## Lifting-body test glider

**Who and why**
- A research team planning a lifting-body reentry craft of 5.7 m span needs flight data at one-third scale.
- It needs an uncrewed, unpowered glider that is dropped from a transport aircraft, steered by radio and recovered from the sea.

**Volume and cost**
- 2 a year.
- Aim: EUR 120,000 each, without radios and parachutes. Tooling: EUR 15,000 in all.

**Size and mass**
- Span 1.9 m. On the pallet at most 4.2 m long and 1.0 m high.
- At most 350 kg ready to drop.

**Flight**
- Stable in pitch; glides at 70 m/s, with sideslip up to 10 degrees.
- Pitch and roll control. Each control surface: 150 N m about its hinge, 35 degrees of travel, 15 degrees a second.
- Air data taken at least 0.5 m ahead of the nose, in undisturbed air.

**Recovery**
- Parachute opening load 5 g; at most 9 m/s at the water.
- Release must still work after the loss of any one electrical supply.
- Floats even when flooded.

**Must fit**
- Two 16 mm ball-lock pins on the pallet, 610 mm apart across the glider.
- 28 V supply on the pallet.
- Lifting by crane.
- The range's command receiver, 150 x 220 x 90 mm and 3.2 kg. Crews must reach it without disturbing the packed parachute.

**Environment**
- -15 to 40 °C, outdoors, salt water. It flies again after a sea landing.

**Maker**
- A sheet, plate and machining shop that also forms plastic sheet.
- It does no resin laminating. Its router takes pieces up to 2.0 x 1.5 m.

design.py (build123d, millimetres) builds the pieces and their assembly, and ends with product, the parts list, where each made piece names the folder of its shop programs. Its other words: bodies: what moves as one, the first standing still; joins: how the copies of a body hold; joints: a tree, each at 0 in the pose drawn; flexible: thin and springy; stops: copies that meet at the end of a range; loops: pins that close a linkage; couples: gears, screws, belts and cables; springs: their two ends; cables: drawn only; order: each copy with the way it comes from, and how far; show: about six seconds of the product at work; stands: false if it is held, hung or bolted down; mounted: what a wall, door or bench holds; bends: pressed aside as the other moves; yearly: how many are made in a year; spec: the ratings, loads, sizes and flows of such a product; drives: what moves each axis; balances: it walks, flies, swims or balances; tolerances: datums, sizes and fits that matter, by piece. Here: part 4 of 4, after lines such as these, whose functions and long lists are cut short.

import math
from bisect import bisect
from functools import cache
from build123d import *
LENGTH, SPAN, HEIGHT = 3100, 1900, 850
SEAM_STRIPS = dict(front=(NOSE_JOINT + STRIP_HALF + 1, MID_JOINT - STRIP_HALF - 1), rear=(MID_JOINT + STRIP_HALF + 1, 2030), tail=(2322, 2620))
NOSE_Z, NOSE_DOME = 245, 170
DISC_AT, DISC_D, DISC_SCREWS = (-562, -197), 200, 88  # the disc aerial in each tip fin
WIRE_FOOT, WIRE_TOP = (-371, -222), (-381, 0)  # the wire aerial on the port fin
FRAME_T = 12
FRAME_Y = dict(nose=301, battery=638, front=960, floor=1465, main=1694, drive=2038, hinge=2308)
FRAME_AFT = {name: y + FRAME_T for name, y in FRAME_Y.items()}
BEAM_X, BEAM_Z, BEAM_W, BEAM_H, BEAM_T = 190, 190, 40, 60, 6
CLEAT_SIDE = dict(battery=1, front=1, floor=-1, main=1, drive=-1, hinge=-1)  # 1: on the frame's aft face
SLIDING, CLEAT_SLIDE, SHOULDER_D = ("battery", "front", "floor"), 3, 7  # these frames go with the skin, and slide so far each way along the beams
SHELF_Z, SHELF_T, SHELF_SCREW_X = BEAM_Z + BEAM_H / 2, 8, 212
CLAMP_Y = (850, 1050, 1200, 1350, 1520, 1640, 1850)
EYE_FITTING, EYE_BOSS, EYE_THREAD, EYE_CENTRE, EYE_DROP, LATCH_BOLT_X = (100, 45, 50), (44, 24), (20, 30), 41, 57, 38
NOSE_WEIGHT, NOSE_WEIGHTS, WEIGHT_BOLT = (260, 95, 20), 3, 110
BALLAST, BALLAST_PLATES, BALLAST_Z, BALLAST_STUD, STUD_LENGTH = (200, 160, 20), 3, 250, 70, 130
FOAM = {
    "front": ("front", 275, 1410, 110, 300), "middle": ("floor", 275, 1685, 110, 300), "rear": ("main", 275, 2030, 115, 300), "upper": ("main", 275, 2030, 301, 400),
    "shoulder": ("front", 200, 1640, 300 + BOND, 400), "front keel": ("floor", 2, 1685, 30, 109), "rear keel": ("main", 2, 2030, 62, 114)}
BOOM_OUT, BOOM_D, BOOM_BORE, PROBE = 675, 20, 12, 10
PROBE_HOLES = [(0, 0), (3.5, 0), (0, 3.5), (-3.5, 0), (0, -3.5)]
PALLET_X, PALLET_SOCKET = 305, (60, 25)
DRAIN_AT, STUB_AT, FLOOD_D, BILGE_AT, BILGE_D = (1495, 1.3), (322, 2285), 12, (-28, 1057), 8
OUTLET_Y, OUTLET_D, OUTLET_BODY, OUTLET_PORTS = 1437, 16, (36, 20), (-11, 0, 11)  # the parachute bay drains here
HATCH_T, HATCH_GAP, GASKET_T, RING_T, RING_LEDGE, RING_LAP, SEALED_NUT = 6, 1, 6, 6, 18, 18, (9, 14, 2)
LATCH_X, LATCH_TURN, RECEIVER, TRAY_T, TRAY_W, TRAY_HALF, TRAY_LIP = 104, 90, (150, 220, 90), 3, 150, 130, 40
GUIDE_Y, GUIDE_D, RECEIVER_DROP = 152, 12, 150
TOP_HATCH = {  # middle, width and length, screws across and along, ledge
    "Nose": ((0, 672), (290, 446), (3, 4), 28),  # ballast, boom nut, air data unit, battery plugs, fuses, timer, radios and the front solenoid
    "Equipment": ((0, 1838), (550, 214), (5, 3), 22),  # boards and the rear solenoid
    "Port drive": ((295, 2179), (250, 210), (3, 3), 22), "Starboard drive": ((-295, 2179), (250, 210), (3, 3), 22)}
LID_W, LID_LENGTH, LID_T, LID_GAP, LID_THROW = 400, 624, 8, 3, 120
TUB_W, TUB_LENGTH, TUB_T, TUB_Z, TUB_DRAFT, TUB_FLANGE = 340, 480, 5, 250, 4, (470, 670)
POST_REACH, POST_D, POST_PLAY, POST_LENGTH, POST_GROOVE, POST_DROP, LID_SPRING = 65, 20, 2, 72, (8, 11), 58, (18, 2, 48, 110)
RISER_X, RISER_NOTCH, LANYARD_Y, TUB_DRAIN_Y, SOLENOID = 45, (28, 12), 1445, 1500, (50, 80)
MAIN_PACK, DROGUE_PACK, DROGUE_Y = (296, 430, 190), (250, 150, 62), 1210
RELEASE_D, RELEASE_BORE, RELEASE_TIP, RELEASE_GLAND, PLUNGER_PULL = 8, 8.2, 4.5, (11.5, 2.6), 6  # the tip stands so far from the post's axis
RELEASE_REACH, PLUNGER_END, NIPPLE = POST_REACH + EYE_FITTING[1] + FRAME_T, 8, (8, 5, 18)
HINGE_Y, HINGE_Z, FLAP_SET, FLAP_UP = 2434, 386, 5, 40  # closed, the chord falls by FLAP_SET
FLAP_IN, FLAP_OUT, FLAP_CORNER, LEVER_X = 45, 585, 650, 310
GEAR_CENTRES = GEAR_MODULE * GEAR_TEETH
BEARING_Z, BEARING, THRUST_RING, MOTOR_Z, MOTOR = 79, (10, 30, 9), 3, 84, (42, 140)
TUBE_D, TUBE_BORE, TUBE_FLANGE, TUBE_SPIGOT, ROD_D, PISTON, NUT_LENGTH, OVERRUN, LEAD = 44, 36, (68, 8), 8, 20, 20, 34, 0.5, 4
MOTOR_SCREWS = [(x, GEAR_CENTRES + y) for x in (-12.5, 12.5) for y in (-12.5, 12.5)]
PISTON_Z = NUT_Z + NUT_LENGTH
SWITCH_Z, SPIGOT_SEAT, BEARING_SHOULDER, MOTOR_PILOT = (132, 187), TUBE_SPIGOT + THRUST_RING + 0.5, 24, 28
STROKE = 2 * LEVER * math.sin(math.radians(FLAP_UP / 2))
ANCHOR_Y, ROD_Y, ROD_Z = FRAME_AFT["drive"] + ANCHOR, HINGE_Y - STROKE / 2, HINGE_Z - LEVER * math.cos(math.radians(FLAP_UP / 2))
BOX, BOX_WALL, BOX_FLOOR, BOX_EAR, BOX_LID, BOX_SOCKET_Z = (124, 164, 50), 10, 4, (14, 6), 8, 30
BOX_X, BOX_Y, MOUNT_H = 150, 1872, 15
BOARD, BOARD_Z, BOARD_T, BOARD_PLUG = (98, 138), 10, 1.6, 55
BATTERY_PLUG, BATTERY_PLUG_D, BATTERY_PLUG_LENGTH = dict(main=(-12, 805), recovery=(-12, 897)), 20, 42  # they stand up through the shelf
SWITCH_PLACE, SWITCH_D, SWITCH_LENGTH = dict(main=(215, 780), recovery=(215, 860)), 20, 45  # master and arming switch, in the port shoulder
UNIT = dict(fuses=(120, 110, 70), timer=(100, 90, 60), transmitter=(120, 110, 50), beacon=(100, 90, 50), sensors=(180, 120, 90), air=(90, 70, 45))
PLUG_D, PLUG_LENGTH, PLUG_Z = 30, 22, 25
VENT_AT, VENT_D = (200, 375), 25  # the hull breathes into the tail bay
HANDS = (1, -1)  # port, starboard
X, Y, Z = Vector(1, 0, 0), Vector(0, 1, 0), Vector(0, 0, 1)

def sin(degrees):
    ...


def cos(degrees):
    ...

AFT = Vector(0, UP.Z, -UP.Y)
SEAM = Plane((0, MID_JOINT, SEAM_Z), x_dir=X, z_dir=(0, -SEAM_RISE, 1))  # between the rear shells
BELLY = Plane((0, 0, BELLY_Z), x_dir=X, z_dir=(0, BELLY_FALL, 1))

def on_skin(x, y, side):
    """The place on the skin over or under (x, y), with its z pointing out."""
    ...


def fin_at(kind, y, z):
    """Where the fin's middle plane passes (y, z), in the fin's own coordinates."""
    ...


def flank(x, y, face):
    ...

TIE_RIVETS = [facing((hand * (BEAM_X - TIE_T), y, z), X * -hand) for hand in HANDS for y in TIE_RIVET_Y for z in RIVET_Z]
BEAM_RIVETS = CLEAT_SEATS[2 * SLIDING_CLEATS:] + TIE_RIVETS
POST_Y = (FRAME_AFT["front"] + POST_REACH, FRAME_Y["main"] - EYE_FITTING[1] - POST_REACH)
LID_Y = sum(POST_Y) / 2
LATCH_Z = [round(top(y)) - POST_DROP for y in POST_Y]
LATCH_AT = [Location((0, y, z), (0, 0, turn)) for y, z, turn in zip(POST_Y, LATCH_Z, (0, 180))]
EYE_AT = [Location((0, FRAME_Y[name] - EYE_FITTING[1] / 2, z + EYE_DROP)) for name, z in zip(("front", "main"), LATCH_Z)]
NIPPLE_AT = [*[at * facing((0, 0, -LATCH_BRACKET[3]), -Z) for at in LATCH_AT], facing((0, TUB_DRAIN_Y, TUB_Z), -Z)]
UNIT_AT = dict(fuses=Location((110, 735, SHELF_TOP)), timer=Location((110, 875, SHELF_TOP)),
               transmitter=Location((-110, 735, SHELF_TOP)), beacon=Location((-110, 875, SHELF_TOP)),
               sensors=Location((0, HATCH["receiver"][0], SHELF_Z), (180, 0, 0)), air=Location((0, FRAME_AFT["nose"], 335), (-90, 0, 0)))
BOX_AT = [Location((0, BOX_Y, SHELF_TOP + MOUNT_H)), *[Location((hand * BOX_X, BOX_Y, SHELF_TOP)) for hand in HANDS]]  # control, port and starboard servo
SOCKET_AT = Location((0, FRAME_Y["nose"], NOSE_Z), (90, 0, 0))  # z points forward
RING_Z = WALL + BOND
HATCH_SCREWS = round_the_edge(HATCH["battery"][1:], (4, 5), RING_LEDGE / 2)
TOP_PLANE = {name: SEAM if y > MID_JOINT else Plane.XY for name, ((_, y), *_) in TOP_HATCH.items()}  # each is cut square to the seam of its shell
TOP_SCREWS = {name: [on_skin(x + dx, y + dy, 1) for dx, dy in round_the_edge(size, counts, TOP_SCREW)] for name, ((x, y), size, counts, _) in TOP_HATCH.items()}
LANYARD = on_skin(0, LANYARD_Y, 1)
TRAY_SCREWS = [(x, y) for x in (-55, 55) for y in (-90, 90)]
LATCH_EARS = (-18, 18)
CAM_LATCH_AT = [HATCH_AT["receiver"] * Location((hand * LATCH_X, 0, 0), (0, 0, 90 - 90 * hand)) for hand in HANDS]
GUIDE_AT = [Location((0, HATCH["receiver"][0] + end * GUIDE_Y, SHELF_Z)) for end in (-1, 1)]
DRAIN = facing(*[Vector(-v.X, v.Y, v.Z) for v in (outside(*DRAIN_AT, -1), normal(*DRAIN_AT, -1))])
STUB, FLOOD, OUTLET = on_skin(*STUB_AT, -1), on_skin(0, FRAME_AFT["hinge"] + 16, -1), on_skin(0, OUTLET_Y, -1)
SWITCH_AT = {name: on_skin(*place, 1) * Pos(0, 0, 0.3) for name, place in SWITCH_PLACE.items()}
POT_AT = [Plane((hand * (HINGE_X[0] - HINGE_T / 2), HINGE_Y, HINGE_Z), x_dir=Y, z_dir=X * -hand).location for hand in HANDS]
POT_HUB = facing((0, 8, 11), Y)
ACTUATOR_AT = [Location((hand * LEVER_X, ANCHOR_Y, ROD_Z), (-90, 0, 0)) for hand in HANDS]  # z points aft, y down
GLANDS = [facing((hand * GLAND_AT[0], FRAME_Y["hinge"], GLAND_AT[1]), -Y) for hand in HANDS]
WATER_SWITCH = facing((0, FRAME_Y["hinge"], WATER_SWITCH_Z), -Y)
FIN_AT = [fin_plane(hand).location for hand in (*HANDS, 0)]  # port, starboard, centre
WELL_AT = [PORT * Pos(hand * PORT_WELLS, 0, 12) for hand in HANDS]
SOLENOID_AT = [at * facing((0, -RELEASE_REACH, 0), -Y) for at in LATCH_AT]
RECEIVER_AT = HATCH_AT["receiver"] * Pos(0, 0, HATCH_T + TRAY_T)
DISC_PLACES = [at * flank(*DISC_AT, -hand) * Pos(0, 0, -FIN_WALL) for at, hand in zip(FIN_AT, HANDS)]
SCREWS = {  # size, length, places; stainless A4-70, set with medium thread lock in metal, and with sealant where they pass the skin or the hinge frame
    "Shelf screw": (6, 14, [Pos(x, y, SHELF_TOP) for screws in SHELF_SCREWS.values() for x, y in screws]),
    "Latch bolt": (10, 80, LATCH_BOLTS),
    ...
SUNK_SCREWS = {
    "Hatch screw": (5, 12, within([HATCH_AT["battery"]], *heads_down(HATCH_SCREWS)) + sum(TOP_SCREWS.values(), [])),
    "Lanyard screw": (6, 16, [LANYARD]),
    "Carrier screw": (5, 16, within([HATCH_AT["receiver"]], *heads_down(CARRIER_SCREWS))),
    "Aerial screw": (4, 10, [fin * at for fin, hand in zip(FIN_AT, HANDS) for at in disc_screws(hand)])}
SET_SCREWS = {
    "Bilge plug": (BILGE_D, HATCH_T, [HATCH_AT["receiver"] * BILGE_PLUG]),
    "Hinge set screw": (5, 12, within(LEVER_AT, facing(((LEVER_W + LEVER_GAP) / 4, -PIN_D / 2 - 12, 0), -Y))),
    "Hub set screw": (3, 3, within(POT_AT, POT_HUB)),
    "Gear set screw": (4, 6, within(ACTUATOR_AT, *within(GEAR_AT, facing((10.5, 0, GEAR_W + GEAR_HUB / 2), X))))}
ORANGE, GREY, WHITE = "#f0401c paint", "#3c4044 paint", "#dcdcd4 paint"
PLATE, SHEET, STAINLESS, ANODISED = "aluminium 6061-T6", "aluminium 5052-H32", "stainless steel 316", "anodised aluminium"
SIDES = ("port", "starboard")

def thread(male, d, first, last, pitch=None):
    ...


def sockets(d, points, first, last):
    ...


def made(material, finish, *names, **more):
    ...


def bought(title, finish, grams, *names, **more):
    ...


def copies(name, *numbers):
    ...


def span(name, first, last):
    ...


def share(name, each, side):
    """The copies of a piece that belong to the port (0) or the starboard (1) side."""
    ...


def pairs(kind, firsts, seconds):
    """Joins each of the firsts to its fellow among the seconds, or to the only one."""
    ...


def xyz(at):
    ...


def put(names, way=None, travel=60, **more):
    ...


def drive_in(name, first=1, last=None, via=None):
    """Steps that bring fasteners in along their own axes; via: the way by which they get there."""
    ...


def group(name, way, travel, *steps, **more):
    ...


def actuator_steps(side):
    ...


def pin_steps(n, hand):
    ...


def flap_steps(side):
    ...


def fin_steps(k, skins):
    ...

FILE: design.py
def box_steps(n, board_name):
    return group(f"box {n}", Z, 80, put(f"Electronics box-{n}"), put(f"Box connector-{2 * n - 1}", -Y, 20), put(f"Box connector-{2 * n}", Y, 20), put(board_name, Z),
                 *drive_in("Board screw", 4 * n - 3, 4 * n), put(f"Box gasket-{n}", Z, 10), put(f"Box lid-{n}", Z, 10), *drive_in("Lid screw", 6 * n - 5, 6 * n))


def cleat_steps(*frames):
    steps = []
    for name in frames:
        k = list(CLEAT_SIDE).index(name)
        piece, fastener, n = ("Sliding cleat", "Shoulder screw", k) if name in SLIDING else ("Cleat", "Beam rivet", k - len(SLIDING))
        steps += [put(span(piece, 2 * n + 1, 2 * n + 2), Y * CLEAT_SIDE[name], 20), *drive_in(fastener, 4 * n + 1, 4 * n + 4), *drive_in("Frame rivet", 4 * k + 1, 4 * k + 4)]
    return steps


def laid(how, *names):
    return [put(f"{name}-1", in_place=how) for name in names]


def ring_steps(name):
    """A hatch's ring takes its sealed nuts from inside, and its gasket from outside."""
    first, last = HATCH_NUMBERS[name]
    nuts = [put(step["put"], -Vector(step["from"]), 20) for step in drive_in("Hatch screw", first, last)]
    for step in nuts:
        step["put"] = [copy.replace("Hatch screw", "Sealed nut") for copy in step["put"]]
    return [put(f"{name} hatch ring-1"), *nuts, put(f"{name} hatch gasket-1", OUTWARD[name], 20)]


def hatch_steps(name):
    return [put(f"{name} hatch-1", OUTWARD[name], 30), *drive_in("Hatch screw", *HATCH_NUMBERS[name])]


HATCH_NUMBERS, OUTWARD = {}, {"Battery": -BELLY.z_dir, **{name: plane.z_dir for name, plane in TOP_PLANE.items()}}
for name, places in zip(OUTWARD, (HATCH_SCREWS, *TOP_SCREWS.values())):
    before = max([last for _, last in HATCH_NUMBERS.values()], default=0)
    HATCH_NUMBERS[name] = (before + 1, before + len(places))
REAR_HATCHES = list(TOP_HATCH)[1:]
FIN_SKINS = [("Port fin outer skin", "Port fin inner skin"), ("Starboard fin inner skin", "Starboard fin outer skin"), ("Centre fin port skin", "Centre fin starboard skin")]
INSIDE = BELLY.z_dir
STRIPS = {name: [f"{side.capitalize()} {name} seam strip" for side in SIDES] for name in SEAM_STRIPS}
ORDER = [
    put("Main frame-1"), put(copies("Floor beam", 1, 2), Y, 1100), put("Floor frame-1", -Y, 850), put("Front frame-1", -Y, 350), put("Battery frame-1", -Y), put("Drive frame-1", Y, 300),
    *cleat_steps("main", "floor", "front", "battery", "drive"), put(span("Cable clamp", 1, len(CLAMP_Y)), X, 45), put(share("Cable clamp", len(CLAMP_Y), 1), -X, 45),
    put([*copies("Load fitting", 1, 2), "Eye fitting-1", "Riser beam-1"], -Y), *drive_in("Floor bolt"),
    *[step for n, at in enumerate(SOLENOID_AT, 1) for way in [at.z_axis.direction] for step in group(
        f"latch {n}", -way, 60, put(f"Latch bracket-{n}"), put(f"Pin O-ring-{n}", way, 10), put(f"Hose nipple-{n}", -Z, 10), put(f"Lid spring-{n}", Z, 120), put(f"Post gasket-{n}", Z, 10))],
    *drive_in("Latch bolt"),
    put(copies("Front fin bracket", 1, 2) + copies("Centre fin bracket") + copies("Anchor clevis", 1, 2), Y), *drive_in("Tip bracket bolt", 1, 4), *drive_in("Centre bracket bolt", 1, 2), *drive_in("Clevis screw"),
    *actuator_steps(0), *actuator_steps(1),
    *group("tail", Y, 150, put("Hinge frame-1"), put(copies("Rear fin bracket", 1, 2) + copies("Centre fin bracket", 2), -Y), *drive_in("Tip bracket bolt", 5, 8), *drive_in("Centre bracket bolt", 3, 4),
           put(copies("Cable gland", 1, 2) + copies("Water switch"), -Y, 45), put(copies("Hull vent", 1, 2), Y, 20),
           put(copies("Boot", 1, 2), Y, 20), put(copies("Boot ring", 1, 2), Y, 30), *drive_in("Boot screw"), put(copies("Boot clip", 1, 2), Y, 20),
           put(span("Bay rib", 1, 4), Y, 20), *drive_in("Rib screw"), put("Flap bay floor-1", Z, 10), *drive_in("Floor screw"), put(span("Stop nut", 1, 4), Z, 10), put(span("Stop bolt", 1, 4), Z, 40),
           *flap_steps(0), *flap_steps(1)),
    *cleat_steps("hinge"), *pin_steps(2, 1), *pin_steps(4, -1),
    put(copies("Ballast stud", 1, 2), -Y, 20), *[put(name, -Y, 150) for name in span("Ballast plate", 1, BALLAST_PLATES)], put(copies("Ballast washer", 1, 2), -Y, 70), put(copies("Ballast nut", 1, 2), -Y, 70),
    put(["Battery shelf-1", "Receiver bridge-1", "Equipment shelf-1"], Z), *drive_in("Shelf screw"),
    put(copies("Riser tie", 1, 2), Z, 350), *drive_in("Tie bolt"), *drive_in("Beam rivet", len(BEAM_RIVETS) - len(TIE_RIVETS) + 1),
    put(["Fuse and relay box-1", "Recovery timer-1", "Telemetry transmitter-1", "Beacon-1"], Z, 80), put("Gyro package-1", -Z, 250), *drive_in("Unit screw", 1, 20),
    put(span("Rubber mount", 1, 4), Z, 20), *box_steps(1, "Control board-1"), *box_steps(2, "Servo board-1"), *box_steps(3, "Servo board-2"), *drive_in("Box screw"),
    *[put(f"Release pin-{n}", at.z_axis.direction, RELEASE_REACH) for n, at in enumerate(SOLENOID_AT, 1)],
    *group("carrier", -Z, 250, put("Receiver tray-1"), put(copies("Guide bush", 1, 2), -Z, 30), put("Command receiver-1", Z, 250)), put(copies("Guide rod", 1, 2), -Z, 220), *drive_in("Guide screw", 1, 2, via=(0, 120, 350)),
    put(copies("Guide washer", 1, 2), -Z, 20), *drive_in("Guide screw", 3, 4),
    *[put(f"{name.capitalize()} flotation block-{n}", X * hand, 700) for name in FOAM for n, hand in enumerate(HANDS, 1)],
    put(span("Tail flotation block", 1, 4), -Z, 200), *group("tub", Z, 300, put("Parachute tub-1"), put("Hose nipple-3", -Z, 10)),
    *laid("poured", *[f"{name.title()} frame bead" for name in CLEAT_SIDE]), *laid("wound", "Mid joint strip"),
    *group("rear back", Z, 350, put("Rear upper shell-1"), *[step for name in REAR_HATCHES for step in group(f"{name.lower()} ring", -SEAM.z_dir, 60, *ring_steps(name))]),
    *group("front back", Z, 380, put("Front upper shell-1"), *group("nose ring", -Z, 60, *ring_steps("Nose")),
           *[step for n, (name, at) in enumerate(zip(("Master", "Arming"), SWITCH_AT.values()), 1)
             for step in (put(f"{name} switch-1", at.z_axis.direction, 50), put(f"Switch nut-{n}", -at.z_axis.direction, 40))]),
    *laid("wound", *sum(STRIPS.values(), [])),
    *group("nose frame", -Z, 400, put("Nose frame-1"), *laid("poured", "Nose frame bead"), *laid("wound", "Nose joint strip"),
           *group("socket", -Y, 20, put("Boom socket-1"), put("Boom key-1", Z, 15)), *drive_in("Boom screw"), *[put(name, -Y, 180) for name in span("Nose weight", 1, NOSE_WEIGHTS)],
           *drive_in("Weight bolt"), put(span("Ballast washer", 3, 5), Y, 25), put(span("Ballast nut", 3, 5), Y, 25), put("Air data unit-1", Y), *drive_in("Unit screw", 21, 24),
           *group("boom", -Y, 220, put("Boom tube-1"), put("Boom plug-1", Y, 20), put("Probe tip-1", -Y, 20)), put("Boom washer-1", Y, 30), put("Boom nut-1", Y, 30)),
    *[step for k, skins in enumerate(FIN_SKINS) for step in fin_steps(k, skins)],
    *group("rear belly", -Z, 300, put("Rear lower shell-1"), put("Stub aerial-1", STUB.z_axis.direction, 30), put("Aerial nut-1", -STUB.z_axis.direction, 20)),
    *group("front belly", -Z, 300, put("Front lower shell-1"), *group("battery ring", INSIDE, 30, *ring_steps("Battery")), put(["Receiver hatch ring-1", "Service port-1"], INSIDE, 30), put("Drain outlet-1", -OUTLET.z_axis.direction, 20),
           put("Drain plug-1", DRAIN.z_axis.direction, 20),
           put("Receiver hatch gasket-1", -Z, 20), put(["Pull-away socket-1", "Separation switch-1"], -INSIDE, 40), put("Receiver hatch-1", -Z, 20),
           *[put([f"Cam latch-{n}", f"Cam latch tongue-{n}"], INSIDE, 30) for n in (1, 2)], *drive_in("Carrier screw", 5, 8), *drive_in("Bilge plug")),
    *drive_in("Carrier screw", 1, 4), put("Nose cap-1", -Y, 1020), put("Base plate-1", AFT), put(["Main battery-1", "Recovery battery-1"], -Z, 200),
    *[step for n in (1, 2, 3) for step in group(f"strap {n}", -Z, 200, put(f"Battery strap-{n}"), put(f"Battery pad-{n}", Z, 180))], *drive_in("Strap screw"),
    put(copies("Pallet socket", 1, 2), -Z), put(copies("Eye bolt", 1, 2), Z, 40), put("Main parachute-1", Z, 300), put("Drogue parachute-1", Z, 100),
    *group("lid", Z, 100, put("Parachute lid-1"), put("Lid seal-1", -Z, 20), put(copies("Lid post", 1, 2), Z, 80), *drive_in("Lanyard screw"), put("Lanyard eye-1", -LANYARD.z_axis.direction, 20),
           aside={f"Release pin-{n}": xyz(at.z_axis.direction * PLUNGER_PULL) for n, at in enumerate(SOLENOID_AT, 1)}),
    *[put([f"Solenoid-{n}", f"Solenoid plunger-{n}"], path=[xyz(at.z_axis.direction * 90), xyz(Z * 150)]) for n, at in enumerate(SOLENOID_AT, 1)],
    *[step for name in HATCH_NUMBERS for step in hatch_steps(name)]]

BODIES = {"airframe": ["Main frame-1"], "lid": ["Parachute lid-1", "Lid seal-1", *copies("Lid post", 1, 2), "Lanyard screw-1", "Lanyard eye-1"],
          **{f"{name} plunger": [f"Solenoid plunger-{n}", f"Release pin-{n}"] for n, name in enumerate(("front", "rear"), 1)},
          "carrier": ["Receiver hatch-1", "Bilge plug-1", "Receiver tray-1", "Command receiver-1", *copies("Guide bush", 1, 2), *copies("Cam latch", 1, 2), *span("Carrier screw", 1, 8)]}
JOINTS, LOOPS, COUPLES, DRIVES = [], [], [], []
JOINS = [
    *pairs("glue", ["Front upper shell-1", "Front lower shell-1"], ["Nose cap-1"]),
    *[[f"{name.title()} frame-1", f"{name.title()} frame bead-1", "glue"] for name in FRAME_Y],
    ["Nose frame bead-1", "Nose joint strip-1", "glue"], ["Main frame bead-1", "Mid joint strip-1", "glue"], ["Nose joint strip-1", "Nose cap-1", "glue"],
    *[[f"{name}-1", f"Front {half} shell-1", "glue"] for half in ("upper", "lower")
      for name in ("Nose joint strip", "Battery frame bead", "Front frame bead", "Floor frame bead", "Mid joint strip", *STRIPS["front"])],
    *[[f"{name}-1", f"Rear {half} shell-1", "glue"] for half in ("upper", "lower") for name in ("Mid joint strip", "Drive frame bead", "Hinge frame bead", *STRIPS["rear"], *STRIPS["tail"])],
    *[[f"{end} upper shell-1", f"{end} lower shell-1", "glue"] for end in ("Front", "Rear")],
    *pairs("glue", ["Battery hatch ring-1", "Receiver hatch ring-1", "Service port-1", "Drain plug-1", "Drain outlet-1"], ["Front lower shell-1"]),
    # The eyes' bosses, the pallet sockets, the boom, the switches and the stub aerial are bedded in sealant where they pass the skin; it is not drawn
    *[[f"{name} hatch gasket-1", f"{name} hatch ring-1", "glue"] for name in ("Battery", "Receiver", *TOP_HATCH)],
    ["Nose hatch ring-1", "Front upper shell-1", "glue"], *pairs("glue", [f"{name} hatch ring-1" for name in REAR_HATCHES], ["Rear upper shell-1"]),
    *[join for name, numbers in HATCH_NUMBERS.items() for join in pairs("glue", span("Sealed nut", *numbers), [f"{name} hatch ring-1"])],
    *pairs("glue", ["Rear upper shell-1", "Rear lower shell-1", *[f"{name}-1" for skins in FIN_SKINS for name in skins]], ["Base plate-1"]),
    *pairs("glue", ["Front upper shell-1", "Floor frame-1"], ["Parachute tub-1"]),
    *[[f"{name.capitalize()} flotation block-{n}", f"{size[0].title()} frame-1", "glue"] for name, size in FOAM.items() for n in (1, 2)],
    *pairs("glue", copies("Shoulder flotation block", 1, 2), copies("Front flotation block", 1, 2)), *pairs("glue", span("Tail flotation block", 1, 4), ["Flap bay floor-1"]),
    *[join for side in (0, 1) for join in pairs("glue", share("Cable clamp", len(CLAMP_Y), side), copies("Floor beam", side + 1))],
    *pairs("solder", ["Boom plug-1", "Probe tip-1"], ["Boom tube-1"]),  # silver-brazed with a torch
    ["Boom key-1", "Boom socket-1", "press"], *pairs("glue", copies("Post gasket", 1, 2), copies("Latch bracket", 1, 2)),
    *pairs("glue", ["Lid seal-1", *copies("Lid post", 1, 2)], ["Parachute lid-1"]), *pairs("glue", copies("Guide bush", 1, 2), ["Receiver tray-1"]),
    *pairs("glue", span("Battery pad", 1, 3), span("Battery strap", 1, 3)),
    *pairs("press", span("Hinge bearing race", 1, 6), span("Hinge bracket", 1, 6)),  # and staked on both faces, which is not drawn
    ["Wire aerial-1", "Port fin inner skin-1", "glue"], ["Main parachute-1", "Parachute tub-1", "rests"], ["Drogue parachute-1", "Main parachute-1", "rests"]]
for (kind, n), skins in zip((("Tip", 1), ("Tip", 2), ("Centre", 1)), FIN_SKINS):
    for core, skin_name in zip(("port", "starboard"), skins):
        JOINS += [*pairs("glue", [f"{kind} fin spar-{n}", skin_name + "-1"], [f"{kind} fin {core} core-{n}"]), [f"{kind} fin rib-{n}", skin_name + "-1", "glue"]]
for side, (name, hand) in enumerate(zip(SIDES, HANDS)):
    one = lambda *names: [f"{name}-{side + 1}" for name in names]
    two = lambda piece: share(piece, 2, side)
    BODIES |= {
        f"{name} flap": [*one("Flap skin", "Flap spar", "Flap core", "Flap edge strip", "Lever fork", "Hinge rod", "Hinge set screw", "Hub set screw", "Potentiometer rotor"), *two("Flap rib"), *two("Hinge fork"),
                         *share("Fork screw", 6, side), *share("Fork dowel", 6, side), *share("Hinge bearing ball", 3, side), two("Clevis pin")[1], two("Pin clip")[1]],
        f"{name} actuator": [*one("Gear housing", "Gear cover", "Thrust ring", "Actuator tube", "Tube O-ring", "Rod bush", "Rod wiper", "Boot", "Boot clip", "Gearmotor"), *two("Screw bearing outer ring"), *two("Limit switch"),
                             *share("Tube screw", 4, side), *share("Cover screw", 6, side), *share("Motor screw", 4, side), two("Rod end")[0], two("Rod end nut")[0], *share("Eye spacer", 4, side)[:2]],
        f"{name} rod": [*one("Push rod", "Ball nut", "Piston magnet"), two("Rod end")[1], two("Rod end nut")[1], *share("Eye spacer", 4, side)[2:]],
        f"{name} screw": [*one("Ball screw", "Gear nut"), *two("Screw bearing inner ring"), two("Spur gear")[0], two("Gear set screw")[0]],
        f"{name} motor": [*one("Gearmotor shaft"), two("Spur gear")[1], two("Gear set screw")[1]],
        f"{name} tongue": one("Cam latch tongue")}
    JOINS += [*pairs("glue", [*one("Flap spar", "Flap core", "Flap edge strip"), *two("Flap rib")], one("Flap skin")), [*one("Piston magnet", "Push rod"), "glue"],
              *pairs("press", one("Rod bush", "Rod wiper", "Boot"), one("Actuator tube")), *pairs("clamp", two("Limit switch"), one("Actuator tube")), [*one("Boot clip", "Boot"), "clamp"],
              *pairs("press", share("Fork dowel", 6, side), one("Flap spar"))]
    anchor = ACTUATOR_AT[side]
    JOINTS += [
        {"name": f"{name} flap", "type": "hinge", "on": "airframe", "moves": f"{name} flap", "at": [hand * LEVER_X, HINGE_Y, HINGE_Z], "axis": xyz(X), "range": [0, FLAP_UP]},
        {"name": f"{name} swing", "type": "hinge", "on": "airframe", "moves": f"{name} actuator", "at": xyz(anchor), "axis": xyz(X), "range": [-1, 0.1]},
        {"name": f"{name} stroke", "type": "slide", "on": f"{name} actuator", "moves": f"{name} rod", "at": xyz(anchor * Pos(0, 0, PISTON_Z)), "axis": xyz(Y), "range": [0, round(STROKE + 0.05, 1)]},
        {"name": f"{name} screw", "type": "hinge", "on": f"{name} actuator", "moves": f"{name} screw", "at": xyz(anchor * Pos(0, 0, BEARING_Z + BEARING[2])), "axis": xyz(Y)},
        {"name": f"{name} motor", "type": "hinge", "on": f"{name} actuator", "moves": f"{name} motor", "at": xyz(anchor * Pos(0, GEAR_CENTRES, MOTOR_Z)), "axis": xyz(Y)},
        {"name": f"{name} latch", "type": "hinge", "on": "carrier", "moves": f"{name} tongue", "at": xyz(CAM_LATCH_AT[side]), "axis": list(INSIDE), "range": [0, LATCH_TURN],
         "holds_by": one("Cam latch", "Cam latch tongue")}]
    LOOPS.append({"between": [f"{name} rod", f"{name} flap"], "at": [hand * LEVER_X, ROD_Y, ROD_Z], "axis": xyz(X)})
    COUPLES += [{"follows": f"{name} screw", "drive": f"{name} stroke", "ratio": -360 / LEAD, "between": one("Ball screw", "Ball nut"), "unit": True},
                {"follows": f"{name} motor", "drive": f"{name} screw", "ratio": -1, "between": two("Spur gear")[::-1]}]
    DRIVES.append({"joint": f"{name} flap", "by": one("Gearmotor", "Gearmotor shaft"), "rated": 150, "peak": 200, "speed": 20, "brake": True})
for n, (name, at) in enumerate(zip(("front", "rear"), SOLENOID_AT), 1):
    JOINTS.append({"name": f"{name} release", "type": "slide", "on": "airframe", "moves": f"{name} plunger", "at": xyz(at), "axis": xyz(at.z_axis.direction), "range": [0, PLUNGER_PULL]})
    DRIVES.append({"joint": f"{name} release", "by": [f"Solenoid-{n}", f"Solenoid plunger-{n}"], "rated": 200, "peak": 200, "speed": 200})
JOINTS += [
    {"name": "lid", "type": "slide", "on": "airframe", "moves": "lid", "at": [0, LID_Y, LATCH_Z[0]], "axis": xyz(Z), "range": [0, LID_THROW], "comes_out": True,
     "after": {"front release": PLUNGER_PULL, "rear release": PLUNGER_PULL}, "holds_by": ["Release pin-1", "Lid post-1"]},
    {"name": "receiver", "type": "slide", "on": "airframe", "moves": "carrier", "at": xyz(GUIDE_AT[0]), "axis": xyz(-Z), "range": [0, RECEIVER_DROP],
     "after": {"port latch": LATCH_TURN, "starboard latch": LATCH_TURN},
     "holds_by": ["Guide bush-1", "Guide rod-1"]}]  # the latches hold it shut; the bushes only brake its way down to the washers


# ---- wiring


def cable(d, finish, *corners):
    """A run through corners that are rounded to 3.5 diameters; a corner that is not on the airframe is (body, corner)."""
    bodies = [c[0] if isinstance(c, tuple) and isinstance(c[0], str) else "airframe" for c in corners]
    points = [Vector(xyz(c if body == "airframe" else c[1])) for c, body in zip(corners, bodies)]
    ways = [(b - a).normalized() for a, b in zip(points, points[1:])]
    through = [(bodies[0], points[0], ways[0])]
    for body, point, before, after in zip(bodies[1:], points[1:], ways, ways[1:]):
        reach = 3.5 * d * math.tan(math.radians(before.get_angle(after)) / 2)
        through += [(body, point - before * reach, before), (body, point + after * reach, after)]
    through.append((bodies[-1], points[-1], ways[-1]))
    return {"d": d, "finish": finish, "through": [[body, xyz(point), xyz(way)] for body, point, way in through]}


def plug(name, end, dy=0, dz=0, out=0):
    """A point on the face of a unit's port (1) or starboard (-1) plug, or so far out from it."""
    return (UNIT_AT[name] * Pos(end * (UNIT[name][0] / 2 + PLUG_LENGTH + out), dy, PLUG_Z + dz)).position


def box_plug(box, end, dx=0, dz=0, out=0):
    return (BOX_AT[box] * Pos(dx, end * (BOX[1] / 2 + PLUG_LENGTH + out), BOX_SOCKET_Z + dz)).position


def duct(hand, lane, z, first, last):
    """The corners of a run that enters a floor beam from outboard at first and leaves it at last."""
    lead = 12 if 0 < last - FRAME_AFT["main"] < 20 else 35
    return [(hand * x, y, z) for x, y in ((OUTBOARD, first), (lane, first + 45), (lane, last - lead), (OUTBOARD, last))]


def from_unit(name, hand, dy, dz):
    """From a unit's outer plug to the edge of the battery shelf."""
    start = plug(name, hand, dy, dz)
    return [start, (hand * OUTBOARD, start.Y, start.Z)]


def from_battery(name, unit, d):
    """A battery's lead to its switch in the hull, and on to the unit that it feeds."""
    (x, y), at, end = BATTERY_PLUG[name], SWITCH_AT[name], plug(unit, 1, 0, 9)
    into, out, down = (at * Pos(0, 0, -SWITCH_LENGTH - 35)).position, at * Pos(0, 0, 10 - SWITCH_LENGTH), Y.cross(at.z_axis.direction).normalized()
    return [cable(d, POWER, (x, y, SHELF_Z + BATTERY_PLUG_LENGTH), (x, y, into.Z), into, at * Pos(0, 0, -SWITCH_LENGTH)),
            cable(d, POWER, out.position + down * (SWITCH_D / 2), out.position + down * 90, (OUTBOARD + 8, end.Y, end.Z), end)]


def to_box(hand, box, y, z, dx=0, dz=0):
    """From the edge of the equipment shelf to a box's front plug."""
    end = box_plug(box, -1, dx, dz)
    return [(hand * OUTBOARD, y, z), (end.X, y, z), *[(end.X, y, end.Z)] * (z != end.Z), end]


def to_solenoid(n, way, *corners):
    """Ends on the side of a solenoid, at the lead of one of its windings."""
    centre = (SOLENOID_AT[n] * Pos(0, 0, 20)).position
    return [*corners, *[centre + way * (SOLENOID[0] / 2 + out) for out in (35, 0)]]


def to_outlet(n, *corners):
    """A drain hose, which falls all the way from its nipple to the belly."""
    return cable(NIPPLE[0], "clear", NIPPLE_AT[n] * Pos(0, 0, NIPPLE[2]), *corners, *[OUTLET * Pos(0, OUTLET_PORTS[n], -RING_Z - OUTLET_BODY[1] - up) for up in (90, 0)])


OUTBOARD, INNER, OUTER = BEAM_X + 68, BEAM_X + 16, BEAM_X + 27
POWER, SIGNAL, COAX, LINE = "red plastic", "grey plastic", "black rubber", "#b8b090 plastic"
CABLES = [
    *from_battery("main", "fuses", 8), *from_battery("recovery", "timer", 6),
    cable(6, POWER, *from_unit("fuses", 1, 9, 3), *duct(1, INNER, 205, 744, 1742), *to_box(1, 1, 1742, box_plug(1, -1).Z)),
    cable(6, POWER, *from_unit("fuses", 1, 0, 1), *duct(1, INNER, 197, 735, 1733), *to_box(1, 2, 1733, 308)),
    cable(4, POWER, *from_unit("fuses", 1, -9, 3), *duct(1, INNER, 190, 726, 1724), *to_box(1, 0, 1724, box_plug(0, -1).Z, 8)),
    cable(5, POWER, *from_unit("fuses", 1, -7, -7), *duct(1, OUTER, 171, 717, 1314), (OUTBOARD + 3, 1314, 110), WELL_AT[0] * Pos(0, 0, 45), WELL_AT[0] * Pos(0, 0, 18)),
    cable(4, POWER, plug("fuses", -1, -6), plug("transmitter", 1, -6)),
    cable(4, POWER, plug("timer", -1, 6), plug("beacon", 1, 6)),
    cable(4, SIGNAL, plug("timer", -1, -6), plug("timer", -1, -6, out=24), plug("fuses", -1, 6, out=14), plug("fuses", -1, 6)),
    cable(4, SIGNAL, *from_unit("timer", 1, 7, -7), *duct(1, OUTER, 178, 882, 1290), (OUTBOARD, 1290, 120), WELL_AT[1] * Pos(0, 0, 60), WELL_AT[1] * Pos(0, 0, 18)),
    cable(4, SIGNAL, *from_unit("timer", 1, -7, -7), *duct(1, INNER, 172, 868, 2240), (OUTBOARD, 2240, 140), (0, 2240, 145), WATER_SWITCH * Pos(0, 0, 60), WATER_SWITCH * Pos(0, 0, 22)),
    cable(5, POWER, *to_solenoid(0, X, plug("timer", -1, 0, 9), plug("timer", -1, 0, 9, 20), (18, 875, 390), (75, 895, 410))),
    cable(5, POWER, *to_solenoid(0, -X, plug("fuses", -1, 0, 9), plug("fuses", -1, 0, 9, 20), (8, 735, 320), (-75, 895, 390))),
    cable(5, POWER, *to_solenoid(1, X, *from_unit("timer", 1, 0, 0), *duct(1, OUTER, 184, 875, 1755), (OUTBOARD, 1755, 330), (OUTBOARD - 10, 1726, 430))),
    cable(5, POWER, *to_solenoid(1, -Z, *from_unit("fuses", 1, 7, -7), *duct(1, INNER, 181, 753, 1765), (OUTBOARD, 1765, 345), (OUTBOARD - 10, 1726, 385))),

    cable(4, SIGNAL, *from_unit("transmitter", -1, 8, 0), *duct(-1, INNER, 205, 743, 1724), *to_box(-1, 0, 1724, 303, -8)),
    cable(4, COAX, *from_unit("transmitter", -1, 0, 0), *duct(-1, INNER, 180, 735, 2215), (-OUTBOARD, 2215, 150), (STUB_AT[0] - 60, 2215, 150), STUB * Pos(0, 0, -70), STUB * Pos(0, 0, -22)),
    cable(4, SIGNAL, plug("air", -1), plug("air", -1, out=25), (-92, 420, 335), (-150, 600, 290), (-150, 670, 290), (-OUTBOARD, 700, 250), *duct(-1, INNER, 197, 700, 1175),
          (-OUTBOARD, 1175, 150), (-150, 1175, 150), plug("sensors", -1, 6, out=30), plug("sensors", -1, 6)),
    cable(4, SIGNAL, plug("sensors", -1, -6), plug("sensors", -1, -6, out=30), (-150, 1215, 150), (-OUTBOARD, 1215, 150), *duct(-1, INNER, 197, 1215, 1733), *to_box(-1, 0, 1733, 311, 0, -8)),
    # Five pressure lines, each brazed into its hole in the probe, run down the boom; they go on in one sheath with the static line, which is potted into the plug.
    *[cable(2.4, "stainless steel", *[SOCKET_AT * Pos(x * k, y * k, z) for k, z in ((1, FRAME_Y["nose"] + BOOM_OUT - PROBE - 8), (1, 200), (0.75, 80), (0.75, -34))]) for x, y in PROBE_HOLES],
    cable(8, "clear", SOCKET_AT * Pos(0, 0, -34), SOCKET_AT * Pos(0, 0, -90), (130, 400, NOSE_Z), plug("air", 1, out=60), plug("air", 1)),
    cable(4, "clear", plug("air", 1, -8), plug("air", 1, -8, out=25), (100, 420, 343), (150, 600, 304), (150, 805, 304), plug("timer", 1, 8, 40, 35), plug("timer", 1, 8, 6, 35), plug("timer", 1, 8, 6)),
    to_outlet(0, (0, POST_Y[0], 330), (-30, POST_Y[0], 244), (-30, 1425, 236)), to_outlet(1, (0, POST_Y[1], 135)), to_outlet(2, (0, TUB_DRAIN_Y, 215), (11, TUB_DRAIN_Y + 15, 142))]
RECEIVER_PLUG = (RECEIVER_AT * Pos(-RECEIVER[0] / 2 - 14, 0, 65)).position


def from_receiver(k, finish, *corners):
    """A lead with a loose bight that lets the carrier down."""
    start, x, y = RECEIVER_PLUG + Y * (6 * k - 9), -101 - 5 * k, 1350 + 7 * k
    run = cable(3 if finish == COAX else 4, finish, (x, 1325, 62), (x, y, 62), (x, y, 140), *corners)
    run["through"][:0] = [["carrier", xyz(start), xyz(-X)], ["carrier", [x, start.Y, start.Z + 14], xyz(Z)], ["carrier", [x, start.Y + 20, 140], xyz(Y)]]
    return run


def up_fin(hand, y, *ends):
    """From the hull up the window of a tip fin's spar."""
    fin = lambda p, z=0: FIN_AT[HANDS.index(hand)] * Pos(p.X, p.Y, z)
    root = fin(fin_at("tip", y, 262))
    return [(hand * 520, y, 175), root, fin(fin_at("tip", y, 450)), *ends]


CABLES += [
    from_receiver(0, SIGNAL, (-OUTBOARD, 1370, 140), *duct(-1, OUTER, 190, 1370, 1742), *to_box(-1, 0, 1742, 318, 0, 8)),
    from_receiver(1, COAX, (-OUTBOARD, 1377, 140), *duct(-1, OUTER, 178, 1377, 2170), *up_fin(-1, 2170, FIN_AT[1] * Pos(*DISC_AT, 0), DISC_PLACES[1] * Pos(0, 0, -11))),
    from_receiver(2, COAX, (-OUTBOARD, 1384, 140), *duct(-1, OUTER, 171, 1384, 2150), (-OUTBOARD, 2160, 140), (OUTBOARD, 2165, 140), *up_fin(1, 2165, FIN_AT[0] * Pos(*DISC_AT, 0), DISC_PLACES[0] * Pos(0, 0, -11))),
    cable(3, COAX, *from_unit("beacon", -1, 0, 0), *duct(-1, INNER, 172, 875, 2190), (-OUTBOARD, 2190, 145), (OUTBOARD, 2185, 145),
          *up_fin(1, 2185, FIN_AT[0] * Pos(-620, -240, 0), FIN_AT[0] * Pos(*WIRE_FOOT, 0), FIN_AT[0] * flank(*WIRE_FOOT, -1) * Pos(0, 0, -10))),
    from_receiver(3, SIGNAL, (-160, 1391, 140), (-160, 1000, 140), (-90, 1000, 140), (-90, 955, 140), (-90, 955, 300), (10, 935, 300), plug("timer", -1, 8, -8, 28), plug("timer", -1, 8, -8)),
    # The drogue springs out behind the lid and draws the main canopy. The riser, aramid webbing 25 x 2 for 40 kN, lies under the lid's seal and holds the rear eye:
    # the glider hangs nose down from it, and enters the water with its round nose, not with its flat belly.
    cable(2, LINE, EYE_AT[1] * Pos(32, -7, EYE_CENTRE), *[on_skin(RISER_X, y, 1) * Pos(0, 0, -LID_T - 1.1) for y in (LID_Y + LID_LENGTH / 2 + 8, 1545)],
          (RISER_X, 1536, 380), (RISER_X, LID_Y + MAIN_PACK[1] / 2, 380)),
    cable(3, LINE, ("lid", LANYARD * Pos(17, 0, -LID_T - 28)), (120, LANYARD_Y, 455), (120, 1390, 455), (-90, 1390, 455), (-90, DROGUE_Y + DROGUE_PACK[1] / 2, 476)),
    cable(4, LINE, (0, DROGUE_Y + DROGUE_PACK[1] / 2, 476), (0, DROGUE_Y + 120, 476), (0, DROGUE_Y + 120, TUB_Z + TUB_T + MAIN_PACK[2]))]
for side, (name, hand) in enumerate(zip(SIDES, HANDS)):
    box, body, at = side + 1, f"{name} actuator", ACTUATOR_AT[side]
    rear = lambda dx, dz, out=0: box_plug(box, 1, hand * dx, dz, out)
    gland, motor = GLANDS[side], at * Pos(0, GEAR_CENTRES + 31, MOTOR_Z + MOTOR[1] - 15)
    CABLES += [
        cable(4, SIGNAL, box_plug(0, 1, hand * 6), box_plug(0, 1, hand * 6, out=30), rear(-8, -4, 30), rear(-8, -4)),
        cable(6, POWER, rear(4, -6), rear(4, -6, 25), (hand * 170, 2044, 280), (hand * 170, 2090, 280), (hand * 250, 2200, 250), (body, (hand * 262, motor.position.Y, 235)),
              (body, (hand * 262, motor.position.Y, 190)), (body, motor * Pos(0, 34, 0)), (body, motor)),
        cable(4, SIGNAL, rear(-4, 7), rear(-4, 7, 20), (hand * 140, 2044, 310), (hand * 140, 2100, 330), gland * Pos(0, 0, 70), gland * Pos(0, 0, -40),
              (hand * 100, 2372, 352), (hand * 62, 2392, 352), POT_AT[side] * Pos(-15 * cos(45), 15 * sin(45) * hand, 5))]
    for k, z in enumerate(SWITCH_Z):
        switch = at * Pos(-hand * 12, -TUBE_D / 2 - 5, z + 5)
        CABLES.append(cable(4, SIGNAL, rear(4 + 5 * k, 5), rear(4 + 5 * k, 5, 20), (hand * (200 + 8 * k), 2044, 320), (hand * (200 + 8 * k), 2100, 338),
                            (hand * (235 - 10 * k), switch.position.Y, 338), (body, switch)))
for n, at in enumerate(BOX_AT):
    for end in (-1, 1):
        signals = [(0, 4, SIGNAL)] * (n == 0 or end > 0)
        for x, d, finish in signals + [(x, 2.8, POWER) for x in (-5, 5) if n]:  # a servo board's supply and motor have single cores of 1.5 mm2
            CABLES.append(cable(d, finish, *[at * Pos(x, end * y, z) for y, z in ((BOX[1] / 2 - BOX_WALL, BOX_SOCKET_Z), (BOARD_PLUG, BOX_SOCKET_Z), (BOARD_PLUG, BOARD_Z + BOARD_T))]))


product = {
    "name": "Lifting-body test glider",
    "yearly": 2,
    "pieces": {
        **made("ASA", ORANGE, "Nose cap", "Front upper shell", "Front lower shell", "Port fin outer skin", "Starboard fin outer skin", "Centre fin port skin", "Centre fin starboard skin",
               "Base plate", "Tip fin rib", "Centre fin rib"),
        **made("PA12", ORANGE, "Nose hatch"),
        **made("PA12", WHITE, *[f"{name} hatch" for name in REAR_HATCHES]),
        **made("PA12", "light grey plastic", *[f"{name} hatch ring" for name in TOP_HATCH]),
        **made("ASA", GREY, "Rear lower shell"),
        **made("ASA", WHITE, "Rear upper shell", "Port fin inner skin", "Starboard fin inner skin", "Parachute lid"),
        **made("ASA", "light grey plastic", "Parachute tub"),
        **made("acetal (POM)", "white plastic", "Eye spacer"),
        **made(PLATE, ORANGE, "Flap spar", "Flap rib", "Flap edge strip", "Service port", "Battery hatch", "Receiver hatch"),
        **made(SHEET, ORANGE, "Flap skin"),
        **made(PLATE, ANODISED, *[f"{name.title()} frame" for name in FRAME_Y], "Floor beam", "Cleat", "Sliding cleat", "Battery shelf", "Receiver bridge", "Equipment shelf", "Bay rib",
               "Tip fin spar", "Centre fin spar", "Boom socket", "Battery hatch ring", "Receiver hatch ring", "Latch bracket", "Hinge fork", "Lever fork", "Hinge bracket",
               "Anchor clevis", "Gear cover", "Gear housing", "Actuator tube", "Thrust ring", "Electronics box", "Box lid", "Eye fitting", "Riser beam", "Riser tie", "Boot ring"),
        **made(PLATE, ANODISED, "Battery frame", threads=sockets(12, [(hand * BALLAST_STUD, BALLAST_Z) for hand in HANDS], 0, FRAME_T)),
        **made(SHEET, ANODISED, "Front fin bracket", "Rear fin bracket", "Centre fin bracket", "Receiver tray", "Battery strap", "Flap bay floor"),
        **made(STAINLESS, "stainless steel", "Boom tube", "Boom plug", "Probe tip", "Push rod", "Clevis pin", "Guide rod"),
        **made(STAINLESS, "stainless steel", "Load fitting", threads=[thread(False, 16, 0, -30)]),
        **made(STAINLESS, "stainless steel", "Pallet socket", threads=[thread(True, 16, PALLET_SOCKET[1] + 4, PALLET_SOCKET[1] + 24)]),
        **made("stainless steel 420", "stainless steel", "Lid post"),
        **made("stainless steel 420", "stainless steel", "Release pin", threads=[thread(False, 5, 0, -10)]),
        **made("stainless steel 304", "stainless steel", "Lid spring"),
        **made("alloy steel 42CrMo4", "blackened steel", "Spur gear"),
        **made("mild steel S235", "zinc steel", "Ballast plate", "Nose weight"),
        **made("foam", "#d8c890 plastic", *[f"{name.capitalize()} flotation block" for name in (*FOAM, "tail")], "Flap core",
               *[f"{kind} fin {side} core" for kind in ("Tip", "Centre") for side in SIDES]),
        **made("foam", "black rubber", "Battery hatch gasket", "Receiver hatch gasket", "Battery pad", "Post gasket"),  # soft closed-cell EPDM
        **made("rubber EPDM", "black rubber", "Box gasket"),
        **made("FR4", "green", "Control board", "Servo board"),
        **{name: {"bought": f"{standard} M{d}x{length}", "finish": "stainless steel"}
           for standard, table in (("ISO4762", SCREWS), ("ISO10642", SUNK_SCREWS), ("ISO4026", SET_SCREWS)) for name, (d, length, _) in table.items()},
        **{name: {"bought": size} for name, size in {
            "Beam rivet": f"RIVET 5x{2 * BEAM_T}", "Frame rivet": f"RIVET 5x{BEAM_T + FRAME_T}", "Ballast stud": f"ROD M12x{STUD_LENGTH}", "Ballast washer": "ISO7089 M12", "Ballast nut": "ISO7040 M12",
            "Boom washer": "ISO7089 M16", "Boom nut": "ISO4032 M16", "Aerial nut": "ISO4035 M16", "Stop bolt": "ISO4017 M6x35", "Stop nut": "ISO4035 M6", "Gear nut": "ISO7040 M8", "Switch nut": "ISO4035 M20x1.5",
            "Rod end nut": "ISO4035 M10", "Pin clip": "DIN6799 8", "Tube O-ring": "ORING 41x2", "Piston magnet": "MAGNET 5x5", "Cable gland": "GLAND M16",
            "Pin O-ring": "ORING 8x2", "Boom key": "ISO2338 4x12", "Fork dowel": "ISO2338 4x12"}.items()},
        **bought("swivel eye bolt M20, stainless, 2 t in any direction, breaks at 80 kN", "stainless steel", 480, "Eye bolt", threads=[thread(True, EYE_THREAD[0], 0, -EYE_THREAD[1])]),
        **bought("shoulder screw DIN 923 M5 x 6, stainless", "stainless steel", 5, "Shoulder screw", threads=[thread(True, 5, -BEAM_T - 0.1, -BEAM_T - 7.1)]),
        **bought("wide washer ISO 7093 M8, stainless", "stainless steel", 6, "Guide washer"),
        **{f"{name.title()} frame bead": {"bought": "elastic polyurethane adhesive and sealant, marine grade", "finish": "black rubber", "material": "rubber"} for name in FRAME_Y},
        **{name: {"bought": "glass-epoxy laminate strip 50 x 1.5, cut to length", "finish": "#c8c890 plastic", "material": "FR4", "flexible": True}
           for name in ("Nose joint strip", "Mid joint strip", *sum(STRIPS.values(), []))},
        **bought("EPDM lip seal, L section 15 x 11, 2060 long, fitted with silicone grease", "light grey rubber", 70, "Lid seal", material="rubber EPDM"),
        **bought("hose nipple M8 x 1 for 8 mm hose, stainless", "stainless steel", 8, "Hose nipple", threads=[thread(True, NIPPLE[0], 0, -NIPPLE[1], 1)]),
        **bought("flush skin fitting 16 with three push-in ports for 8 mm hose", "dark grey plastic", 20, "Drain outlet"),
        **bought("membrane vent M25 x 1.5, high flow, IP68", "black plastic", 15, "Hull vent", threads=[thread(True, VENT_D, 0, -10, 1.5)]),
        **bought("key switch 28 V 30 A, two poles, sealed", "stainless steel", 90, "Master switch", threads=[thread(True, SWITCH_D, 0, -SWITCH_LENGTH, 1.5)]),
        **bought("arming switch 28 V 20 A, two poles, sealed, held open by a flagged safety pin", "stainless steel", 90, "Arming switch", threads=[thread(True, SWITCH_D, 0, -SWITCH_LENGTH, 1.5)]),
        **bought("eye nut DIN 582 M6, stainless", "stainless steel", 45, "Lanyard eye", threads=[thread(False, 6, 0, 8.5)]),
        **bought("sealed nut M5: blind flanged bush 9 x 10, stainless", "stainless steel", 6, "Sealed nut", threads=[thread(False, 5, 0, -8)]),
        **{f"{name} hatch gasket": {"bought": f"soft closed-cell EPDM foam tape 6 x {ledge - HATCH_GAP}, {2 * sum(size)} long", "finish": "black rubber", "material": "foam", "grams": round(sum(size) / 25)}
           for name, (_, size, _, ledge) in TOP_HATCH.items()},
        **bought("ground stainless shaft 10 f7 x 540, ends chamfered", "stainless steel", 330, "Hinge rod"),
        **bought("spherical plain bearing GE10-PW, stainless", "stainless steel", 12, "Hinge bearing race", "Hinge bearing ball"),
        **bought("rod end SA10T/K, M10 male, stainless", "stainless steel", 56, "Rod end", threads=[thread(True, 10, 20, 48)]),
        **bought("angular contact ball bearing 7200 B, of a matched pair, back to back", "steel", 15, "Screw bearing outer ring", "Screw bearing inner ring"),
        **bought("ball screw 12 x 4 with threaded nut", "steel", 110, "Ball screw", threads=[thread(True, 8, -10, 0.5)]),
        **bought("ball screw 12 x 4 with threaded nut", "steel", 100, "Ball nut", threads=[thread(True, 20, NUT_LENGTH, NUT_LENGTH + 10, 1)]),
        **bought("sintered bronze bush 20 x 24 x 25", "bronze", 24, "Rod bush"),
        **bought("rod wiper 20 x 28 x 6, NBR", "black rubber", 3, "Rod wiper", material="rubber NBR"),
        **bought("flanged rubber boot 44 / 76, EPDM", "black rubber", 14, "Boot", material="rubber EPDM"),
        **bought("worm-drive hose clip 40-60 x 7, stainless", "stainless steel", 15, "Boot clip"),
        **bought("DC motor 28 V 100 W with planetary gearbox 10:1, brake and encoder", "black paint", 1050, "Gearmotor",
                 threads=sockets(4, [(x, y - GEAR_CENTRES) for x, y in MOTOR_SCREWS], 0, 8)),
        **bought("DC motor 28 V 100 W with planetary gearbox 10:1, brake and encoder", "steel", 25, "Gearmotor shaft"),
        **bought("reed switch 28 V on a band clip", "black plastic", 12, "Limit switch"),
        **bought("hollow-shaft potentiometer 5k, sealed", "black plastic", 10, "Potentiometer"),
        **bought("hollow-shaft potentiometer 5k, sealed", "brass", 10, "Potentiometer rotor", threads=[thread(False, 3, POT_HUB.position, (POT_HUB * Pos(0, 0, -3)).position)]),
        **bought("bistable solenoid 28 V 8 A in pulses, two windings, 200 N over 6 mm from either, sealed, with hand knob", "zinc steel", 1000, "Solenoid", threads=[thread(True, 16, 0, -10, 1.5)]),
        **bought("bistable solenoid 28 V 8 A in pulses, two windings, 200 N over 6 mm from either, sealed, with hand knob", "stainless steel", 95, "Solenoid plunger",
                 threads=[thread(True, 5, -PLUNGER_END, -PLUNGER_END - PLUNGER_PULL)]),
        **bought("main parachute 12 m, reefed to open at 5 g, packed in its bag", "#b8b090 plastic", 11000, "Main parachute", material="fabric"),
        **bought("drogue parachute 1.5 m with its own ejector spring, packed in its bag", "#b8b090 plastic", 1000, "Drogue parachute", material="fabric"),
        **bought("sealed nickel-metal hydride battery 28 V 10 Ah", "dark grey paint", 5500, "Main battery"),  # 23 high-rate D cells in an aluminium case
        **bought("sealed nickel-metal hydride battery 28 V 4 Ah", "dark grey paint", 2500, "Recovery battery"),  # 23 high-rate sub-C cells in an aluminium case
        **bought("fuse and relay box 28 V 30 A", "grey paint", 1200, "Fuse and relay box"),
        **bought("recovery timer 28 V with barometric switch and fuse", "grey paint", 800, "Recovery timer"),
        **bought("telemetry transmitter 28 V 20 W", "grey paint", 1100, "Telemetry transmitter"),
        **bought("radio beacon 28 V 3 W", "yellow paint", 700, "Beacon"),
        **bought("rate gyro and accelerometer package 28 V 25 W", "black paint", 4500, "Gyro package"),
        **bought("air data unit 28 V 2 W with four pressure transducers", "grey paint", 500, "Air data unit"),
        **bought("command receiver 28 V 5 W", "grey paint", 3200, "Command receiver", threads=sockets(5, TRAY_SCREWS, 0, 8)),
        **bought("flanged rubber friction bush 12 x 16 x 25, flange 24 x 4, NBR", "black rubber", 4, "Guide bush", material="rubber NBR"),
        **bought("quarter-turn compression latch with detent, sealed", "stainless steel", 60, "Cam latch", threads=sockets(5, [(0, y) for y in LATCH_EARS], HATCH_T, RING_Z + RING_T - 0.05)),
        **bought("quarter-turn compression latch with detent, sealed", "stainless steel", 35, "Cam latch tongue"),
        **bought("rubber mount 14 x 15, M5 stud and socket", "black rubber", 8, "Rubber mount", threads=[thread(True, 5, 0, -SHELF_T), thread(False, 5, MOUNT_H, MOUNT_H - 6.5)]),
        **bought("keyed circular connector, 19 poles, 13 A, sealed, with its plug", "olive paint", 45, "Box connector", threads=[thread(True, 24, 0, -BOX_WALL, 1.5)]),
        **bought("pull-away socket 28 V 20 A, sealed", "stainless steel", 50, "Pull-away socket", threads=[thread(True, 16, 0, 18, 1.5)]),
        **bought("plunger switch 28 V 5 A, sealed", "stainless steel", 35, "Separation switch", threads=[thread(True, 16, 0, 18, 1.5)]),
        **bought("sea water switch 28 V", "black plastic", 35, "Water switch", threads=[thread(True, 16, 0, -FRAME_T, 1.5)]),
        **bought("drain bush with screw plug", "dark grey plastic", 10, "Drain plug"),
        **bought("flush disc aerial, UHF", "grey paint", 350, "Disc aerial", threads=sockets(4, [(DISC_SCREWS * sin(60 * k), DISC_SCREWS * cos(60 * k)) for k in range(6)], 0, -8)),
        **bought("quarter-wave wire aerial", "black plastic", 20, "Wire aerial"),
        **bought("stub aerial, S band", "stainless steel", 60, "Stub aerial", threads=[thread(True, 16, 0, -22)]),
        **bought("adhesive cable clamp 38 x 50, PA6", "white plastic", 4, "Cable clamp")},
    "bodies": BODIES,
    "joins": JOINS,
    "joints": JOINTS,
    "stops": [{"joint": "receiver", "at": RECEIVER_DROP, "between": ["Guide bush-1", "Guide washer-1"]}],
    "loops": LOOPS,
    "couples": COUPLES,
    "drives": DRIVES,
    "bends": [*[[f"Boot-{n}", other] for n in (1, 2) for other in ("Hinge frame-1", f"Boot ring-{n}")], ["Lid seal-1", "Parachute tub-1"]],
    "springs": [{"copy": f"Lid spring-{n}", "from": ["airframe", xyz(at * Pos(0, 0, POST_DROP - POST_LENGTH - LID_SPRING[2]))], "to": ["lid", xyz(at * Pos(0, 0, POST_DROP - POST_LENGTH))]}
                for n, at in enumerate(LATCH_AT, 1)],
    # Rails. Main battery, 28 V 10 Ah, through the master switch and the fuse and relay box: 10 A to each servo board, 2 A to the control board, 2 A to the transmitter;
    # on the pallet the pull-away socket feeds the same box. The control board passes 28 V to the gyro package, the air data unit and the receiver, and makes 5 V for its logic.
    # Each servo board: H-bridge to the motor (4.5 A rated, 7 A peak), switch for its brake (0.4 A), inputs for encoder, potentiometer and both limit switches.
    # Recovery battery, 28 V 4 Ah, through the arming switch and the timer's fuse: 8 A for 0.2 s to the first winding of each solenoid, 0.1 A to the beacon.
    # The second windings take 8 A each from the main battery, through a relay in the fuse box that the timer or the radio closes, and the arming switch's second pole.
    # The separation switch, the water switch and the receiver's recovery channel are inputs of the timer.
    # Each electric cable is a bundle of cores in one sheath, and carries its own return.
    # Stop: on the ground the master switch cuts both motors and sets their brakes, and the safety pin makes the release dead; in flight the timer drops the servo relay.
    "cables": CABLES,
    # The forks are screwed to the spar with the hinge rod through all three, and their dowel holes are then reamed from the spar's back.
    "tolerances": {"together": [["Flap spar", "Hinge fork"], ["Flap spar", "Lever fork"]]},
    "order": ORDER,
    "show": [{"move": {"port flap": 10, "starboard flap": 10}, "seconds": 0.5},
             {"move": {"port flap": 30, "starboard flap": 0}, "seconds": 1},
             {"move": {"port flap": 10, "starboard flap": 20}, "seconds": 1},
             {"move": {"port flap": FLAP_UP, "starboard flap": FLAP_UP}, "seconds": 1.5},
             {"move": {"front release": PLUNGER_PULL, "rear release": PLUNGER_PULL}, "seconds": 0.2},
             {"move": {"lid": LID_THROW}, "seconds": 0.6},
             {"move": {"port latch": LATCH_TURN, "starboard latch": LATCH_TURN}, "seconds": 0.4},
             {"move": {"receiver": RECEIVER_DROP}, "seconds": 1}],
    "balances": True,
    "stands": False, "mounted": copies("Eye bolt", 1, 2),
    "spec": {"grams": 310000, "volts": 28, "size": [SPAN, None, None], "use": "vehicle, outdoor, wet", "celsius": [-15, 40],
             "loads": [{"joint": f"{name} flap", "newton_metres": 150} for name in SIDES]
             + [{"on": "Eye bolt-2", "newtons": 15200, "way": [0, 0.94, 0.34], "at": xyz(EYE_AT[1] * Pos(0, 0, EYE_CENTRE))}]}}  # the canopy opens at 5 g
